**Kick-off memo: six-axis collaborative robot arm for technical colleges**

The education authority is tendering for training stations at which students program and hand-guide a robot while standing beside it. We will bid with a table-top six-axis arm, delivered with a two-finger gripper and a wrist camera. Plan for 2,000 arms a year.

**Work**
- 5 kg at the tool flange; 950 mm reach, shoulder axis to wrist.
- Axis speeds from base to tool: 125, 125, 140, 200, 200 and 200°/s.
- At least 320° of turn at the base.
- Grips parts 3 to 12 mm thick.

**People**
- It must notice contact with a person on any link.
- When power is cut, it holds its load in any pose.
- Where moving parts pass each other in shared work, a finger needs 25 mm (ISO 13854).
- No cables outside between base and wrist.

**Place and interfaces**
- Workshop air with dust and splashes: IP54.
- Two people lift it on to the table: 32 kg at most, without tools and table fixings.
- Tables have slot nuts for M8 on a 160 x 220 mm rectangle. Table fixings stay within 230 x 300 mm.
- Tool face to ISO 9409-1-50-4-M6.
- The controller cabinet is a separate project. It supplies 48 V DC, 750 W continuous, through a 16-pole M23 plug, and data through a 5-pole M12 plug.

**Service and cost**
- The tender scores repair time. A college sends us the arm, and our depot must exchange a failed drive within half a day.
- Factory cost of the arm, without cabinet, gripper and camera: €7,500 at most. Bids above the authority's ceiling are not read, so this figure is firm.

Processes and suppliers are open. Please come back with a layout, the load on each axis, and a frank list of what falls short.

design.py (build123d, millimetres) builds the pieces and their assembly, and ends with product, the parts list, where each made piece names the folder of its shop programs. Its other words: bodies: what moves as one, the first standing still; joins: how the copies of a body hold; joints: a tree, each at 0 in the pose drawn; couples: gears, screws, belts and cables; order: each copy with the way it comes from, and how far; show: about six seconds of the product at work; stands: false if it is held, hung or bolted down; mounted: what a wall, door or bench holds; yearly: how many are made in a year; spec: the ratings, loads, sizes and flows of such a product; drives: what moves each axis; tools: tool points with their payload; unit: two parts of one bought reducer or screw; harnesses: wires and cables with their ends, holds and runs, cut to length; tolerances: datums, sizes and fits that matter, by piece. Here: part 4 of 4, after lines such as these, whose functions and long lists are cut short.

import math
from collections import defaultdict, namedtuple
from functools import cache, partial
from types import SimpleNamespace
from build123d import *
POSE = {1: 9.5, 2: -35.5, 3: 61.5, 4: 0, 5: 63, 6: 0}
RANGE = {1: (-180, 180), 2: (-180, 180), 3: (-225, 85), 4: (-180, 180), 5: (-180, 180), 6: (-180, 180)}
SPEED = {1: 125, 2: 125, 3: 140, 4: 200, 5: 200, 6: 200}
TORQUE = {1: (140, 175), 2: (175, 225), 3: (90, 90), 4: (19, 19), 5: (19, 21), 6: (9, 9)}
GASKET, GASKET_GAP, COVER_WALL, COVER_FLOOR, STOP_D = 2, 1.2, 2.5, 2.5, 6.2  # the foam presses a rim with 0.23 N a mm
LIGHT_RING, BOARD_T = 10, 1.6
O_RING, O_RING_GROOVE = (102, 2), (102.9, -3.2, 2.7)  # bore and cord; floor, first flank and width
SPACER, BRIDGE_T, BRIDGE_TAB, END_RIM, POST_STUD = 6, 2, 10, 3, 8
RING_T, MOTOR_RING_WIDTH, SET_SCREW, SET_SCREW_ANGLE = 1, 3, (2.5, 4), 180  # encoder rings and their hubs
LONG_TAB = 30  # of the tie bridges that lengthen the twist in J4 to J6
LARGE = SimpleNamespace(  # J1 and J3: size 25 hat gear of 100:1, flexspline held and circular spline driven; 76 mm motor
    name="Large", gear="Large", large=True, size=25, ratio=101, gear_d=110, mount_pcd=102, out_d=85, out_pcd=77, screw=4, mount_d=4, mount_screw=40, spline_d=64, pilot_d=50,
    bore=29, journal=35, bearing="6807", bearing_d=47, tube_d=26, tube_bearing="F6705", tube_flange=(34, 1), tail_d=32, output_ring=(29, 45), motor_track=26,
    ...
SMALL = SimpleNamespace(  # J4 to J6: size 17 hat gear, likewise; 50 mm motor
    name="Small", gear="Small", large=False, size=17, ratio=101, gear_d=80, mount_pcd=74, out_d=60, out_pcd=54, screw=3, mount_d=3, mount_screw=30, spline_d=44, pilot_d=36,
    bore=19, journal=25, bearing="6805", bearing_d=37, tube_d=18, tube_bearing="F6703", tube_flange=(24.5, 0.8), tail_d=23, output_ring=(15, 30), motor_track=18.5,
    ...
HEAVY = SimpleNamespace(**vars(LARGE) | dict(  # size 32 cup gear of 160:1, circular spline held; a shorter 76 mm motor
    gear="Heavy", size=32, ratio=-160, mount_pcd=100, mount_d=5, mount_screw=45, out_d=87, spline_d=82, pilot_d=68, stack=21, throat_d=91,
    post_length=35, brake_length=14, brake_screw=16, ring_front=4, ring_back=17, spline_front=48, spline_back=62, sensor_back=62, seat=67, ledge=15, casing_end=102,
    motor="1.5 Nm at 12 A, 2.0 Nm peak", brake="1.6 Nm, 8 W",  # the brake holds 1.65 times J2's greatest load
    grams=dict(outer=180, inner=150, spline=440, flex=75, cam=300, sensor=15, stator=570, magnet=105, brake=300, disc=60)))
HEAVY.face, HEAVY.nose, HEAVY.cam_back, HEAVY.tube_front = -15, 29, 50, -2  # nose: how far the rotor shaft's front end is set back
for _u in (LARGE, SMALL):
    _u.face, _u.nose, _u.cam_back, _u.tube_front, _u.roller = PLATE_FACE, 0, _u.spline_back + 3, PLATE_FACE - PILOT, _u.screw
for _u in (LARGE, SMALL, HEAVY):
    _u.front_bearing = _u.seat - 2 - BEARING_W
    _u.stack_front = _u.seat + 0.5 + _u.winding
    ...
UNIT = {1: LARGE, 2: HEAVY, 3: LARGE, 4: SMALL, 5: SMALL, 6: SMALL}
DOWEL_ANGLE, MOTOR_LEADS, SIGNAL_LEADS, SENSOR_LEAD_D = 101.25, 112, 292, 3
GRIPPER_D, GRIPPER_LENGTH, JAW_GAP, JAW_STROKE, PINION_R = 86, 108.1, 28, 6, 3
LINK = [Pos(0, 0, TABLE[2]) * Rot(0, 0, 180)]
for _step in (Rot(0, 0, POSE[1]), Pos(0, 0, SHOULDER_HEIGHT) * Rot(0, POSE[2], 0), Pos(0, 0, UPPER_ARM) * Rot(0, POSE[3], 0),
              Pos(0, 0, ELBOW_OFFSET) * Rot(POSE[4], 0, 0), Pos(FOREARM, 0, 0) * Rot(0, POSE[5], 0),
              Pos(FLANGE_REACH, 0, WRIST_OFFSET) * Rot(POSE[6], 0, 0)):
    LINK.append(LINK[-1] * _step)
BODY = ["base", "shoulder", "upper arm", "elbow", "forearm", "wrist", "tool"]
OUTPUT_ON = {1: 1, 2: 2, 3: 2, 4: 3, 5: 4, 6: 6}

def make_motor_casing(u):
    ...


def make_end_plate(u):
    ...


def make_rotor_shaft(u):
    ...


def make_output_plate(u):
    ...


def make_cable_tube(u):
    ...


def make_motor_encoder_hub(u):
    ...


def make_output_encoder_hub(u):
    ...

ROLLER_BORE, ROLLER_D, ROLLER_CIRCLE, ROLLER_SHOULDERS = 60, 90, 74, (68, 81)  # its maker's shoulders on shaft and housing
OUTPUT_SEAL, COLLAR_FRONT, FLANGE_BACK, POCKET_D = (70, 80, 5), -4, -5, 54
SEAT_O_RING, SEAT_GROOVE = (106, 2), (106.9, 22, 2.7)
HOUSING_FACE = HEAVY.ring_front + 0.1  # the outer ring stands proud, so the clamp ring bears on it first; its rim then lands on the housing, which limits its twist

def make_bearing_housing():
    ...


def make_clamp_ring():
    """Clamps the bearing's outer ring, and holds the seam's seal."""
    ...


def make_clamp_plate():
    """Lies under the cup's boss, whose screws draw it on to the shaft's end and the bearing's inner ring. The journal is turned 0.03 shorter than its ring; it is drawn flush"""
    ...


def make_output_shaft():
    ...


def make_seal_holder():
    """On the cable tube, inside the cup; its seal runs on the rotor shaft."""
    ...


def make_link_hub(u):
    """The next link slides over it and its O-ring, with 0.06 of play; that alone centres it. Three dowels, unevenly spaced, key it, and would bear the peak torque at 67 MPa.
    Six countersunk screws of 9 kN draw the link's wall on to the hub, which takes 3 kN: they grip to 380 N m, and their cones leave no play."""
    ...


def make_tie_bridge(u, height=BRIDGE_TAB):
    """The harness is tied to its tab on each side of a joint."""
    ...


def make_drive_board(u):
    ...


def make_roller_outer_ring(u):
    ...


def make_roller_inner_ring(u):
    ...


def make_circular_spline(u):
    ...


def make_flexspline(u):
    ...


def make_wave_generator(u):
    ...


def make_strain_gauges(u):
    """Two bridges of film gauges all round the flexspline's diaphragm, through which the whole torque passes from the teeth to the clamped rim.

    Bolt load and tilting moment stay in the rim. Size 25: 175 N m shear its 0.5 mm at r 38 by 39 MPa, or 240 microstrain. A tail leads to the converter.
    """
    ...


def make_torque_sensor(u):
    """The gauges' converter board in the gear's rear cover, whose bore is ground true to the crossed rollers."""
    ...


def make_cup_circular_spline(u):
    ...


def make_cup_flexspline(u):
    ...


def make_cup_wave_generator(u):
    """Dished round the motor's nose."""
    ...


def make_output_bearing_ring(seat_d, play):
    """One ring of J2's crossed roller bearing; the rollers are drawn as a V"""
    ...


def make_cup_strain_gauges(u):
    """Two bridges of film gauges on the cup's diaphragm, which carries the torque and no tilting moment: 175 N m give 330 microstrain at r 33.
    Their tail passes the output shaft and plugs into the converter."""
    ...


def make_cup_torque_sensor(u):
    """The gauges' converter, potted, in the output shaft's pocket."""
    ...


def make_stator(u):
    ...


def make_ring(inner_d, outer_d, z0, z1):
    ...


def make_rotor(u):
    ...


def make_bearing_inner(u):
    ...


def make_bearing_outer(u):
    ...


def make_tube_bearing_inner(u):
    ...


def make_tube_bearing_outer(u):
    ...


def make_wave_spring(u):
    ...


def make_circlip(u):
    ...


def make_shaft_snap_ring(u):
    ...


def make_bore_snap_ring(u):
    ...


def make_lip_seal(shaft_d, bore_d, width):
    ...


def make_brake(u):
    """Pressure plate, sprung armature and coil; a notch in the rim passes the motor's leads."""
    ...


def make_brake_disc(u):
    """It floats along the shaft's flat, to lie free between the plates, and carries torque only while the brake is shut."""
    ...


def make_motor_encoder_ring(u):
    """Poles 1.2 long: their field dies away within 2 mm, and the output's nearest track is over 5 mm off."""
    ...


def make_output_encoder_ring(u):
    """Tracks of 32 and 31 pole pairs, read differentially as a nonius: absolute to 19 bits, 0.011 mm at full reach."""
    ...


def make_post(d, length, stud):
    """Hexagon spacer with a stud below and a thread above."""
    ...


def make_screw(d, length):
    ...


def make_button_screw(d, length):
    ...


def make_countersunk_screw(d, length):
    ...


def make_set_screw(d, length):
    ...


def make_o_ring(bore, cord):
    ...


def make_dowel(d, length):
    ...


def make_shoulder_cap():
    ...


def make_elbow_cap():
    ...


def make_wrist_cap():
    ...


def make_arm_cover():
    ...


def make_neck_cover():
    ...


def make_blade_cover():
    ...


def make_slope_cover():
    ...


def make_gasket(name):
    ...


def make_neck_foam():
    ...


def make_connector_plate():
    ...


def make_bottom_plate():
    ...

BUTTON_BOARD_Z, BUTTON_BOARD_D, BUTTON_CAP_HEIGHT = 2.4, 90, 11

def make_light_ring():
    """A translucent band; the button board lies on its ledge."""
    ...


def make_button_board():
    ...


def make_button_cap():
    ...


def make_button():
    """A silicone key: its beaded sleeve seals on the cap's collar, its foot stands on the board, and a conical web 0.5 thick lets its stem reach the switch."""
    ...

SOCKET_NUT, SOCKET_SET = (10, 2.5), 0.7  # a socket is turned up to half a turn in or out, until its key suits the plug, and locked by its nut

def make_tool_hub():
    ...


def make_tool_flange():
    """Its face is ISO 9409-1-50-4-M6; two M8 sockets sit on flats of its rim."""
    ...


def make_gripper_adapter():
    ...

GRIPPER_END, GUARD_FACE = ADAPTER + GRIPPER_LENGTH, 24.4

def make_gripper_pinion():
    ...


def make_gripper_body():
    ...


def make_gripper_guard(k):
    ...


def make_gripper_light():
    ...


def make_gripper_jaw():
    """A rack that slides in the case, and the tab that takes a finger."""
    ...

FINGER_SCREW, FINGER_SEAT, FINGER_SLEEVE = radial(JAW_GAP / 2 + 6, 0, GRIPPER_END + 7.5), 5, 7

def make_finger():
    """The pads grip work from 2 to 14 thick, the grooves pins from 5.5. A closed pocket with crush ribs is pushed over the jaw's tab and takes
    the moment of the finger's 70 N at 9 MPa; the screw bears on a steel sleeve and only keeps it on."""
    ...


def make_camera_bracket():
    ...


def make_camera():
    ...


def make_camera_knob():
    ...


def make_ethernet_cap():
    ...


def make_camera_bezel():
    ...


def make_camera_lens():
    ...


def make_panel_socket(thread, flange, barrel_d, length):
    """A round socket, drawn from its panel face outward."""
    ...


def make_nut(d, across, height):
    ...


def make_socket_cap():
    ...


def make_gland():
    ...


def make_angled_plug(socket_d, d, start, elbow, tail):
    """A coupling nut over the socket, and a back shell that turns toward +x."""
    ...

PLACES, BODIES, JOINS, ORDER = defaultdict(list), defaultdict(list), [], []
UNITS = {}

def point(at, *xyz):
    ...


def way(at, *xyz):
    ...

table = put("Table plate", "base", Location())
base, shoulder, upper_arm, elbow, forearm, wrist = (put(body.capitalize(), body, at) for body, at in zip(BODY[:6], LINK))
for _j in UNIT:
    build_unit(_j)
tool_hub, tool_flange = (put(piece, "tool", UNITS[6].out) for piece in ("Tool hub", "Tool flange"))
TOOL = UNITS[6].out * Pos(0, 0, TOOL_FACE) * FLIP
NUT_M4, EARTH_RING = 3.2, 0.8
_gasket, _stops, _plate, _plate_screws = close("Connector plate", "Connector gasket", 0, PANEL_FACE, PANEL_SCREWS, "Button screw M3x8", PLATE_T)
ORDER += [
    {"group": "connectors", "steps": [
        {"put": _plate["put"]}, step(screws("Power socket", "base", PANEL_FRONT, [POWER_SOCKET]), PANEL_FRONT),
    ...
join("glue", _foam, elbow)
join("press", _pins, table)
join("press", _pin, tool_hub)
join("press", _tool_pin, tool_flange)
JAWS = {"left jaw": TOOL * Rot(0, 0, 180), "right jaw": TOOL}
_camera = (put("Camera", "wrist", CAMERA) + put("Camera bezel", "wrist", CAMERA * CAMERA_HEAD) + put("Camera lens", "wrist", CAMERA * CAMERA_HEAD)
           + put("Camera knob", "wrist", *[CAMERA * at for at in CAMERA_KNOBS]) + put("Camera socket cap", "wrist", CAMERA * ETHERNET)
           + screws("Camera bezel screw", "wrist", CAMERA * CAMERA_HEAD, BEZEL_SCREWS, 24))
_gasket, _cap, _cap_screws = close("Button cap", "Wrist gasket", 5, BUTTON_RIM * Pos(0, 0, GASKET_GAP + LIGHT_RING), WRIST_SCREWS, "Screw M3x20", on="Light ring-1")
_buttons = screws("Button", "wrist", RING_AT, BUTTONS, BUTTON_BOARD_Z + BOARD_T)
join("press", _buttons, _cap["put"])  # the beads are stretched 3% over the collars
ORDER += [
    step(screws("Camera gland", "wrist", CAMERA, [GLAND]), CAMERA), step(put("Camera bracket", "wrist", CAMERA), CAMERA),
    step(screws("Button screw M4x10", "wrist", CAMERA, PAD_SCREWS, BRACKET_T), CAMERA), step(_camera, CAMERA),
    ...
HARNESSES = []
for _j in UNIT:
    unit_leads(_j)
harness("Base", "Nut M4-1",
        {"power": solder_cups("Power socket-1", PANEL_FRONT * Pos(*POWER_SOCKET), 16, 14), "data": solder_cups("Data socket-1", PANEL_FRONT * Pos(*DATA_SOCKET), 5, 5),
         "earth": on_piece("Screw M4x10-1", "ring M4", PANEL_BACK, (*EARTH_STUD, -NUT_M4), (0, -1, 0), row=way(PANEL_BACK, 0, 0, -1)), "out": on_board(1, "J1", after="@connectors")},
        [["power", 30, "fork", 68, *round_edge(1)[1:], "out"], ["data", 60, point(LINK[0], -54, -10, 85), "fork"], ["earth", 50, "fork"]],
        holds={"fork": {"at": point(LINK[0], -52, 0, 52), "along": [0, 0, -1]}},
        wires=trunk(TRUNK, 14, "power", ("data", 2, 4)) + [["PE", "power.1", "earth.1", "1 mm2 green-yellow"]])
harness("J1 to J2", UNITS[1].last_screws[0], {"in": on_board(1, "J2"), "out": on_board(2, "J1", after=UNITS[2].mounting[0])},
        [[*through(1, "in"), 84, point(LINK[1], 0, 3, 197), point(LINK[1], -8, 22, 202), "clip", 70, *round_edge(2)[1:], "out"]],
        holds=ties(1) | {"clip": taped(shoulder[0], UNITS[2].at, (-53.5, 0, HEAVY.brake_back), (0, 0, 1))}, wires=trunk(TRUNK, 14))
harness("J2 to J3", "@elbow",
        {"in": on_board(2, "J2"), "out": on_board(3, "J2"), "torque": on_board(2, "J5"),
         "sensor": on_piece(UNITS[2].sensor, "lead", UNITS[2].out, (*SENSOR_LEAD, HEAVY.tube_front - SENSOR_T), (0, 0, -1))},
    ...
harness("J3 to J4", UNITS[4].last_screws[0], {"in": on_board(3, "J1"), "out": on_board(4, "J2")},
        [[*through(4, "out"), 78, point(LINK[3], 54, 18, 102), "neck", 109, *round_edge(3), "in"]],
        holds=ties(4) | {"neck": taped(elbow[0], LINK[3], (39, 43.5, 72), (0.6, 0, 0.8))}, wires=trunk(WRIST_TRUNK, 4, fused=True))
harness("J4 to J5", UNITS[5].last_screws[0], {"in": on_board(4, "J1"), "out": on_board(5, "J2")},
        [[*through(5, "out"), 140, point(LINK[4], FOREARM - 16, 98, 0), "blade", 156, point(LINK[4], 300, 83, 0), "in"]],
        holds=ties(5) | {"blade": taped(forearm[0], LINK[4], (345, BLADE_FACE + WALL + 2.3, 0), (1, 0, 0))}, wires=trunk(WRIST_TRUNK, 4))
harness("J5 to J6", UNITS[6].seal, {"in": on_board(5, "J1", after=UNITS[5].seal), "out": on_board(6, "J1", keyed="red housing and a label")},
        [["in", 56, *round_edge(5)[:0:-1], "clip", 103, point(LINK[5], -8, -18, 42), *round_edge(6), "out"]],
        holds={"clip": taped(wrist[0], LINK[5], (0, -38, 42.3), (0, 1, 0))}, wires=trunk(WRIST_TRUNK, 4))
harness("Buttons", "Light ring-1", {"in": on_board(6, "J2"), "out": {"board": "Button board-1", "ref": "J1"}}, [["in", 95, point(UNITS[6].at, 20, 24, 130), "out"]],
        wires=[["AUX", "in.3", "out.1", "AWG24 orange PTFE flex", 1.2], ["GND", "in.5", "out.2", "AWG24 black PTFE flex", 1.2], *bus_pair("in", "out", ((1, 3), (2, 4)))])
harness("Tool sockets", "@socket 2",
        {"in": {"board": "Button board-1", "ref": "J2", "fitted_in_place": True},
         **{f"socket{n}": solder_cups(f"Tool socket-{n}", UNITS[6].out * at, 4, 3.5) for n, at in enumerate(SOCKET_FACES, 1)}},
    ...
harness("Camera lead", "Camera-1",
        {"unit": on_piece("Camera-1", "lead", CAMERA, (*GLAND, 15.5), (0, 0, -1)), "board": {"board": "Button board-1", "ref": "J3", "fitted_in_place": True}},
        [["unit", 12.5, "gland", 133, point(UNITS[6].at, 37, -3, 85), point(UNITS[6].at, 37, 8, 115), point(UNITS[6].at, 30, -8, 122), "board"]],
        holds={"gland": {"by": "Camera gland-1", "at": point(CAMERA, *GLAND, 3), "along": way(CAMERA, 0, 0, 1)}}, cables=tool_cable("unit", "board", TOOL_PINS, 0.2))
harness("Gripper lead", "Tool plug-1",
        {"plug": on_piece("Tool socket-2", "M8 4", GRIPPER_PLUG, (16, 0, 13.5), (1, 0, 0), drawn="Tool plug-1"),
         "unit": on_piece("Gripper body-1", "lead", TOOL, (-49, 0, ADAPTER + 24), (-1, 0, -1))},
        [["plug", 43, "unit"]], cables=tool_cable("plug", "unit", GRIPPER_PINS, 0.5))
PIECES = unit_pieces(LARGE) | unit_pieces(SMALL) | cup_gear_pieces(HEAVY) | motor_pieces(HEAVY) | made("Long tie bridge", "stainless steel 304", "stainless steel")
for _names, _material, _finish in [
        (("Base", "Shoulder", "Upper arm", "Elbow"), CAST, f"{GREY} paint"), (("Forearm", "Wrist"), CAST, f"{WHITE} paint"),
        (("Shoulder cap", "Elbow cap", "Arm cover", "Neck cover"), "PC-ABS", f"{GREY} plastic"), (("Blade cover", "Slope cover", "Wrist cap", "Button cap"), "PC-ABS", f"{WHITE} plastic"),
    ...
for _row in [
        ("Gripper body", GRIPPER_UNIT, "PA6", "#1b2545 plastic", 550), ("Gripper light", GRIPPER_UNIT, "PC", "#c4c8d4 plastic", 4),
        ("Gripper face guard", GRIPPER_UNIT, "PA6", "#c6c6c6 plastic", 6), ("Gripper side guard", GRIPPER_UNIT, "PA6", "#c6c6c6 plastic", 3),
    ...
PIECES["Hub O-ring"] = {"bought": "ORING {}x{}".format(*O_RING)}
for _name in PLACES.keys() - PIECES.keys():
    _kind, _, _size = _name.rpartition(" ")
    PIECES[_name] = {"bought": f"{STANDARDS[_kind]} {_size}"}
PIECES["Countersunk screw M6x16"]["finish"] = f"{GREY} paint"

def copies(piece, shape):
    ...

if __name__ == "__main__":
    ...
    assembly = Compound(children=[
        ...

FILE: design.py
        *copies("Large bore snap ring", make_bore_snap_ring(LARGE)),  # Large bore snap ring
        *copies("Large bridge spacer", make_post(LARGE.post, SPACER, 6)),  # Large bridge spacer
        *copies("Small motor casing", make_motor_casing(SMALL)),  # Small motor casing
        *copies("Small stator", make_stator(SMALL)),  # Small stator
        *copies("Small rotor shaft", make_rotor_shaft(SMALL)),  # Small rotor shaft
        *copies("Small rotor", make_rotor(SMALL)),  # Small rotor
        *copies("Small bearing inner ring", make_bearing_inner(SMALL)),  # Small bearing inner ring
        *copies("Small bearing outer ring", make_bearing_outer(SMALL)),  # Small bearing outer ring
        *copies("Small torque sensor", make_torque_sensor(SMALL)),  # Small torque sensor
        *copies("Small flexspline", make_flexspline(SMALL)),  # Small flexspline
        *copies("Small strain gauges", make_strain_gauges(SMALL)),  # Small strain gauges
        *copies("Small roller bearing outer ring", make_roller_outer_ring(SMALL)),  # Small roller bearing outer ring
        *copies("Small circular spline", make_circular_spline(SMALL)),  # Small circular spline
        *copies("Small roller bearing inner ring", make_roller_inner_ring(SMALL)),  # Small roller bearing inner ring
        *copies("Small wave generator", make_wave_generator(SMALL)),  # Small wave generator
        *copies("Small output plate", make_output_plate(SMALL)),  # Small output plate
        *copies("Small cable tube", make_cable_tube(SMALL)),  # Small cable tube
        *copies("Small shaft seal", make_lip_seal(SMALL.nose_d, SMALL.nose_d + 10, 4)),  # Small shaft seal
        *copies("Small end plate", make_end_plate(SMALL)),  # Small end plate
        *copies("Small brake", make_brake(SMALL)),  # Small brake
        *copies("Small drive board", make_drive_board(SMALL)),  # Small drive board
        *copies("Small motor lead bush", make_ring(SMALL.lead_d - 0.6, SMALL.lead_d - 0.04, 0, SMALL.end_back - SMALL.rear_bearing)),  # Small motor lead bush
        *copies("Small sensor lead bush", make_ring(SENSOR_LEAD_D - 0.4, SENSOR_LEAD_D - 0.04, 0, SMALL.seat - SMALL.sensor_back)),  # Small sensor lead bush
        *copies("Small motor encoder ring", make_motor_encoder_ring(SMALL)),  # Small motor encoder ring
        *copies("Small output encoder ring", make_output_encoder_ring(SMALL)),  # Small output encoder ring
        *copies("Small motor encoder hub", make_motor_encoder_hub(SMALL)),  # Small motor encoder hub
        *copies("Small output encoder hub", make_output_encoder_hub(SMALL)),  # Small output encoder hub
        *copies("Small tube bearing inner ring", make_tube_bearing_inner(SMALL)),  # Small tube bearing inner ring
        *copies("Small tube bearing outer ring", make_tube_bearing_outer(SMALL)),  # Small tube bearing outer ring
        *copies("Small tie bridge", make_tie_bridge(SMALL)),  # Small tie bridge
        *copies("Long tie bridge", make_tie_bridge(SMALL, LONG_TAB)),  # Long tie bridge
        *copies("Small wave spring", make_wave_spring(SMALL)),  # Small wave spring
        *copies("Small board post", make_post(SMALL.post, SMALL.post_length, POST_STUD)),  # Small board post
        *copies("Small brake disc", make_brake_disc(SMALL)),  # Small brake disc
        *copies("Small retaining ring", make_circlip(SMALL)),  # Small retaining ring
        *copies("Small shaft snap ring", make_shaft_snap_ring(SMALL)),  # Small shaft snap ring
        *copies("Small bore snap ring", make_bore_snap_ring(SMALL)),  # Small bore snap ring
        *copies("Small bridge spacer", make_post(SMALL.post, SPACER, 6)),  # Small bridge spacer
        *copies("Heavy circular spline", make_cup_circular_spline(HEAVY)),  # Heavy circular spline
        *copies("Heavy flexspline", make_cup_flexspline(HEAVY)),  # Heavy flexspline
        *copies("Heavy wave generator", make_cup_wave_generator(HEAVY)),  # Heavy wave generator
        *copies("Heavy strain gauges", make_cup_strain_gauges(HEAVY)),  # Heavy strain gauges
        *copies("Heavy torque sensor", make_cup_torque_sensor(HEAVY)),  # Heavy torque sensor
        *copies("Heavy roller bearing outer ring", make_output_bearing_ring(ROLLER_D, 0.04)),  # Heavy roller bearing outer ring
        *copies("Heavy roller bearing inner ring", make_output_bearing_ring(ROLLER_BORE, 0)),  # Heavy roller bearing inner ring
        *copies("Heavy bearing housing", make_bearing_housing()),  # Heavy bearing housing
        *copies("Heavy clamp ring", make_clamp_ring()),  # Heavy clamp ring
        *copies("Heavy clamp plate", make_clamp_plate()),  # Heavy clamp plate
        *copies("Heavy output shaft", make_output_shaft()),  # Heavy output shaft
        *copies("Heavy seal holder", make_seal_holder()),  # Heavy seal holder
        *copies("Heavy seam seal", make_lip_seal(*OUTPUT_SEAL)),  # Heavy seam seal
        *copies("Heavy seat O-ring", make_o_ring(*SEAT_O_RING)),  # Heavy seat O-ring
        *copies("Heavy motor casing", make_motor_casing(HEAVY)),  # Heavy motor casing
        *copies("Heavy stator", make_stator(HEAVY)),  # Heavy stator
        *copies("Heavy rotor shaft", make_rotor_shaft(HEAVY)),  # Heavy rotor shaft
        *copies("Heavy rotor", make_rotor(HEAVY)),  # Heavy rotor
        *copies("Heavy cable tube", make_cable_tube(HEAVY)),  # Heavy cable tube
        *copies("Heavy brake", make_brake(HEAVY)),  # Heavy brake
        *copies("Heavy brake disc", make_brake_disc(HEAVY)),  # Heavy brake disc
        *copies("Heavy board post", make_post(HEAVY.post, HEAVY.post_length, POST_STUD)),  # Heavy board post
        *copies("Heavy hub", make_link_hub(HEAVY)),  # Heavy hub
        *copies("Stop washer", make_ring(3.2, 6, 0, GASKET_GAP)),  # Stop washer
        *copies("Connector gasket", make_gasket("Connector gasket")),  # Connector gasket
        *copies("Connector plate", make_connector_plate()),  # Connector plate
        *copies("Power socket", make_panel_socket(20, 28, 23, 14)),  # Power socket
        *copies("Power socket nut", make_nut(20, 24, 3)),  # Power socket nut
        *copies("Data socket", make_panel_socket(16, 20, 12, 12)),  # Data socket
        *copies("Data socket nut", make_nut(16, 19, 3)),  # Data socket nut
        *copies("Large seam seal", make_lip_seal(LARGE.out_d, LARGE.gear_d, 7)),  # Large seam seal
        *copies("Link hub", make_link_hub(LARGE)),  # Link hub
        *copies("Hub O-ring", make_o_ring(*O_RING)),  # Hub O-ring
        *copies("Bottom gasket", make_gasket("Bottom gasket")),  # Bottom gasket
        *copies("Bottom plate", make_bottom_plate()),  # Bottom plate
        *copies("Small seam seal", make_lip_seal(SMALL.out_d, SMALL.gear_d, 7)),  # Small seam seal
        *copies("Tool hub", make_tool_hub()),  # Tool hub
        *copies("Tool flange", make_tool_flange()),  # Tool flange
        *copies("Tool socket", make_panel_socket(8, 10, 8, 7)),  # Tool socket
        *copies("Tool socket nut", make_nut(8, *SOCKET_NUT)),  # Tool socket nut
        *copies("Shoulder gasket", make_gasket("Shoulder gasket")),  # Shoulder gasket
        *copies("Shoulder cap", make_shoulder_cap()),  # Shoulder cap
        *copies("Elbow gasket", make_gasket("Elbow gasket")),  # Elbow gasket
        *copies("Elbow cap", make_elbow_cap()),  # Elbow cap
        *copies("Arm gasket", make_gasket("Arm gasket")),  # Arm gasket
        *copies("Arm cover", make_arm_cover()),  # Arm cover
        *copies("Neck foam", make_neck_foam()),  # Neck foam
        *copies("Neck gasket", make_gasket("Neck gasket")),  # Neck gasket
        *copies("Neck cover", make_neck_cover()),  # Neck cover
        *copies("Slope gasket", make_gasket("Slope gasket")),  # Slope gasket
        *copies("Slope cover", make_slope_cover()),  # Slope cover
        *copies("Blade gasket", make_gasket("Blade gasket")),  # Blade gasket
        *copies("Blade cover", make_blade_cover()),  # Blade cover
        *copies("Wrist gasket", make_gasket("Wrist gasket")),  # Wrist gasket
        *copies("Wrist cap", make_wrist_cap()),  # Wrist cap
        *copies("Button cap", make_button_cap()),  # Button cap
        *copies("Button", make_button()),  # Button
        *copies("Light ring", make_light_ring()),  # Light ring
        *copies("Button board", make_button_board()),  # Button board
        *copies("Cap spacer", make_ring(3.2, 6, 0, LIGHT_RING - BUTTON_BOARD_Z - BOARD_T)),  # Cap spacer
        *copies("Camera bracket", make_camera_bracket()),  # Camera bracket
        *copies("Camera", make_camera()),  # Camera
        *copies("Camera bezel", make_camera_bezel()),  # Camera bezel
        *copies("Camera lens", make_camera_lens()),  # Camera lens
        *copies("Camera knob", make_camera_knob()),  # Camera knob
        *copies("Camera socket cap", make_ethernet_cap()),  # Camera socket cap
        *copies("Camera bezel screw", make_screw(2, 8)),  # Camera bezel screw
        *copies("Camera gland", make_gland()),  # Camera gland
        *copies("Gripper adapter", make_gripper_adapter()),  # Gripper adapter
        *copies("Gripper body", make_gripper_body()),  # Gripper body
        *copies("Gripper light", make_gripper_light()),  # Gripper light
        *copies("Gripper face guard", make_gripper_guard(0)),  # Gripper face guard
        *copies("Gripper side guard", make_gripper_guard(1)),  # Gripper side guard
        *copies("Gripper pinion", make_gripper_pinion()),  # Gripper pinion
        *copies("Gripper left jaw", make_gripper_jaw()),  # Gripper left jaw
        *copies("Gripper right jaw", make_gripper_jaw()),  # Gripper right jaw
        *copies("Finger", make_finger()),  # Finger
        *copies("Finger sleeve", make_ring(5.3, FINGER_SLEEVE, 0, FINGER_SEAT)),  # Finger sleeve
        *copies("Tool socket cap", make_socket_cap()),  # Tool socket cap
        *copies("Tool plug", make_angled_plug(8, 11, 3, 13.5, 16)),  # Tool plug
        *copies("Button screw M3x8", make_button_screw(3, 8)),  # Button screw M3x8
        *copies("Button screw M4x10", make_button_screw(4, 10)),  # Button screw M4x10
        *copies("Countersunk screw M4x12", make_countersunk_screw(4, 12)),  # Countersunk screw M4x12
        *copies("Countersunk screw M6x16", make_countersunk_screw(6, 16)),  # Countersunk screw M6x16
        *copies("Dowel 3x16", make_dowel(3, 16)),  # Dowel 3x16
        *copies("Dowel 3x8", make_dowel(3, 8)),  # Dowel 3x8
        *copies("Dowel 4x12", make_dowel(4, 12)),  # Dowel 4x12
        *copies("Dowel 4x16", make_dowel(4, 16)),  # Dowel 4x16
        *copies("Dowel 5x12", make_dowel(5, 12)),  # Dowel 5x12
        *copies("Dowel 6x12", make_dowel(6, 12)),  # Dowel 6x12
        *copies("Dowel 6x30", make_dowel(6, 30)),  # Dowel 6x30
        *copies("Nut M4", make_nut(4, 7, NUT_M4)),  # Nut M4
        *copies("Screw M10x35", make_screw(10, 35)),  # Screw M10x35
        *copies("Screw M2.5x16", make_screw(2.5, 16)),  # Screw M2.5x16
        *copies("Screw M2.5x6", make_screw(2.5, 6)),  # Screw M2.5x6
        *copies("Screw M3x10", make_screw(3, 10)),  # Screw M3x10
        *copies("Screw M3x16", make_screw(3, 16)),  # Screw M3x16
        *copies("Screw M3x20", make_screw(3, 20)),  # Screw M3x20
        *copies("Screw M3x22", make_screw(3, 22)),  # Screw M3x22
        *copies("Screw M3x25", make_screw(3, 25)),  # Screw M3x25
        *copies("Screw M3x30", make_screw(3, 30)),  # Screw M3x30
        *copies("Screw M3x6", make_screw(3, 6)),  # Screw M3x6
        *copies("Screw M4x10", make_screw(4, 10)),  # Screw M4x10
        *copies("Screw M4x12", make_screw(4, 12)),  # Screw M4x12
        *copies("Screw M4x16", make_screw(4, 16)),  # Screw M4x16
        *copies("Screw M4x20", make_screw(4, 20)),  # Screw M4x20
        *copies("Screw M4x40", make_screw(4, 40)),  # Screw M4x40
        *copies("Screw M5x12", make_screw(5, 12)),  # Screw M5x12
        *copies("Screw M5x16", make_screw(5, 16)),  # Screw M5x16
        *copies("Screw M5x45", make_screw(5, 45)),  # Screw M5x45
        *copies("Screw M6x20", make_screw(6, 20)),  # Screw M6x20
        *copies("Set screw M2.5x4", make_set_screw(*SET_SCREW)),  # Set screw M2.5x4
        *copies("Washer M10", make_ring(10.5, 20, 0, 2)),  # Washer M10
        *copies("Washer M5", make_ring(5.3, 10, 0, 1)),  # Washer M5
    ])

AXIS = {1: (0, 0, 1), 2: (0, 1, 0), 3: (0, 1, 0), 4: (1, 0, 0), 5: (0, 1, 0), 6: (1, 0, 0)}
PICK = {"J2": 67, "J3": -27, "J5": -38.5}
product = {
    "name": "Six-axis collaborative robot arm, 5 kg, with gripper and camera",
    "yearly": 2000,
    "pieces": dict(sorted(PIECES.items())),
    "bodies": dict(BODIES),
    "joins": JOINS,  # a screw on metal also takes threadlocker, one on plastics a nylon patch, and every pressed dowel and bolted flange a film of retaining compound
    "joints": [
        *[{"name": f"J{j}", "type": "hinge", "on": BODY[j - 1], "moves": BODY[j], "at": point(k.at, 0, 0, (k.u.ring_front + k.u.ring_back) / 2),
           "axis": way(LINK[j], *AXIS[j]), "range": [limit - POSE[j] for limit in RANGE[j]]} for j, k in UNITS.items()],
        *[{"name": f"J{j} rotor", "type": "hinge", "on": k.home, "moves": f"J{j} rotor", "at": point(k.at, 0, 0, k.u.stack_front), "axis": way(LINK[j], *AXIS[j])}
          for j, k in UNITS.items()],
        *[{"name": jaw, "type": "slide", "on": "tool", "moves": jaw, "at": point(at, 0, 5, GRIPPER_END - 7), "axis": way(at, -1, 0, 0), "range": [0, JAW_STROKE]}
          for jaw, at in JAWS.items()],
        {"name": "pinion", "type": "hinge", "on": "tool", "moves": "pinion", "at": point(TOOL, 0, 0, GRIPPER_END - 20), "axis": way(TOOL, 0, 0, 1)}],
    "couples": [
        *[{"follows": f"J{j} rotor", "drive": f"J{j}", "ratio": k.u.ratio if OUTPUT_ON[j] == j else -k.u.ratio, "between": [k.cam, k.spline], "unit": True} for j, k in UNITS.items()],
        {"follows": "pinion", "drive": "left jaw", "ratio": math.degrees(1 / PINION_R), "between": ["Gripper pinion-1", "Gripper left jaw-1"], "unit": True},
        {"follows": "right jaw", "drive": "pinion", "ratio": math.radians(PINION_R), "between": ["Gripper right jaw-1", "Gripper pinion-1"], "unit": True}],
    "drives": [
        *[{"joint": f"J{j}", "by": [k.stator, k.rotor], "rated": TORQUE[j][0], "peak": TORQUE[j][1], "speed": SPEED[j], "brake": True} for j, k in UNITS.items()],
        {"joint": "left jaw", "by": ["Gripper body-1", "Gripper left jaw-1"], "rated": 140, "peak": 140, "speed": 30}],
    "tools": [{"on": "Tool flange-1", "at": point(TOOL, 0, 0, 0), "payload_kg": 5}],
    "tolerances": {"Heavy bearing housing": {  # the depth of the bearing's seat sets the clamp ring's twist
        "general": "ISO 2768-mK", "datums": [[(ROLLER_SHOULDERS[1] + ROLLER_D) / 4, 0, HEAVY.ring_back], [ROLLER_D / 2, 0, (HEAVY.ring_front + HEAVY.ring_back) / 2]],
        "features": [{"at": [(ROLLER_D + HEAVY.gear_d) / 4, 0, HOUSING_FACE], "place": 0.02}]}},
    "harnesses": HARNESSES,
    "order": ORDER,
    "show": [
        {"move": {"J1": -45, **PICK, "J6": -40}, "seconds": 1.4}, {"move": {"left jaw": JAW_STROKE}, "seconds": 0.3},
        {"move": {"J1": 0, "J2": 30, "J3": -60, "J4": 90, "J5": -20, "J6": 40}, "seconds": 1.5},
        {"move": {"J1": 50, **PICK, "J4": 0, "J6": 20}, "seconds": 1.5}, {"move": {"left jaw": 0}, "seconds": 0.3},
        {"move": {f"J{j}": 0 for j in UNIT}, "seconds": 1.3}],
    "stands": False,
    "mounted": ["Table plate-1"],  # on a table, J2 meets it 150 degrees from upright; the whole range needs a pedestal
    "spec": {"grams": 28000 + 2800 + 1300, "volts": 48, "watts": 750, "ip": 54,  # arm, table plate, and an estimate for gripper and camera
             "mates": [["Tool flange-1", "PCD 50"]]},
}
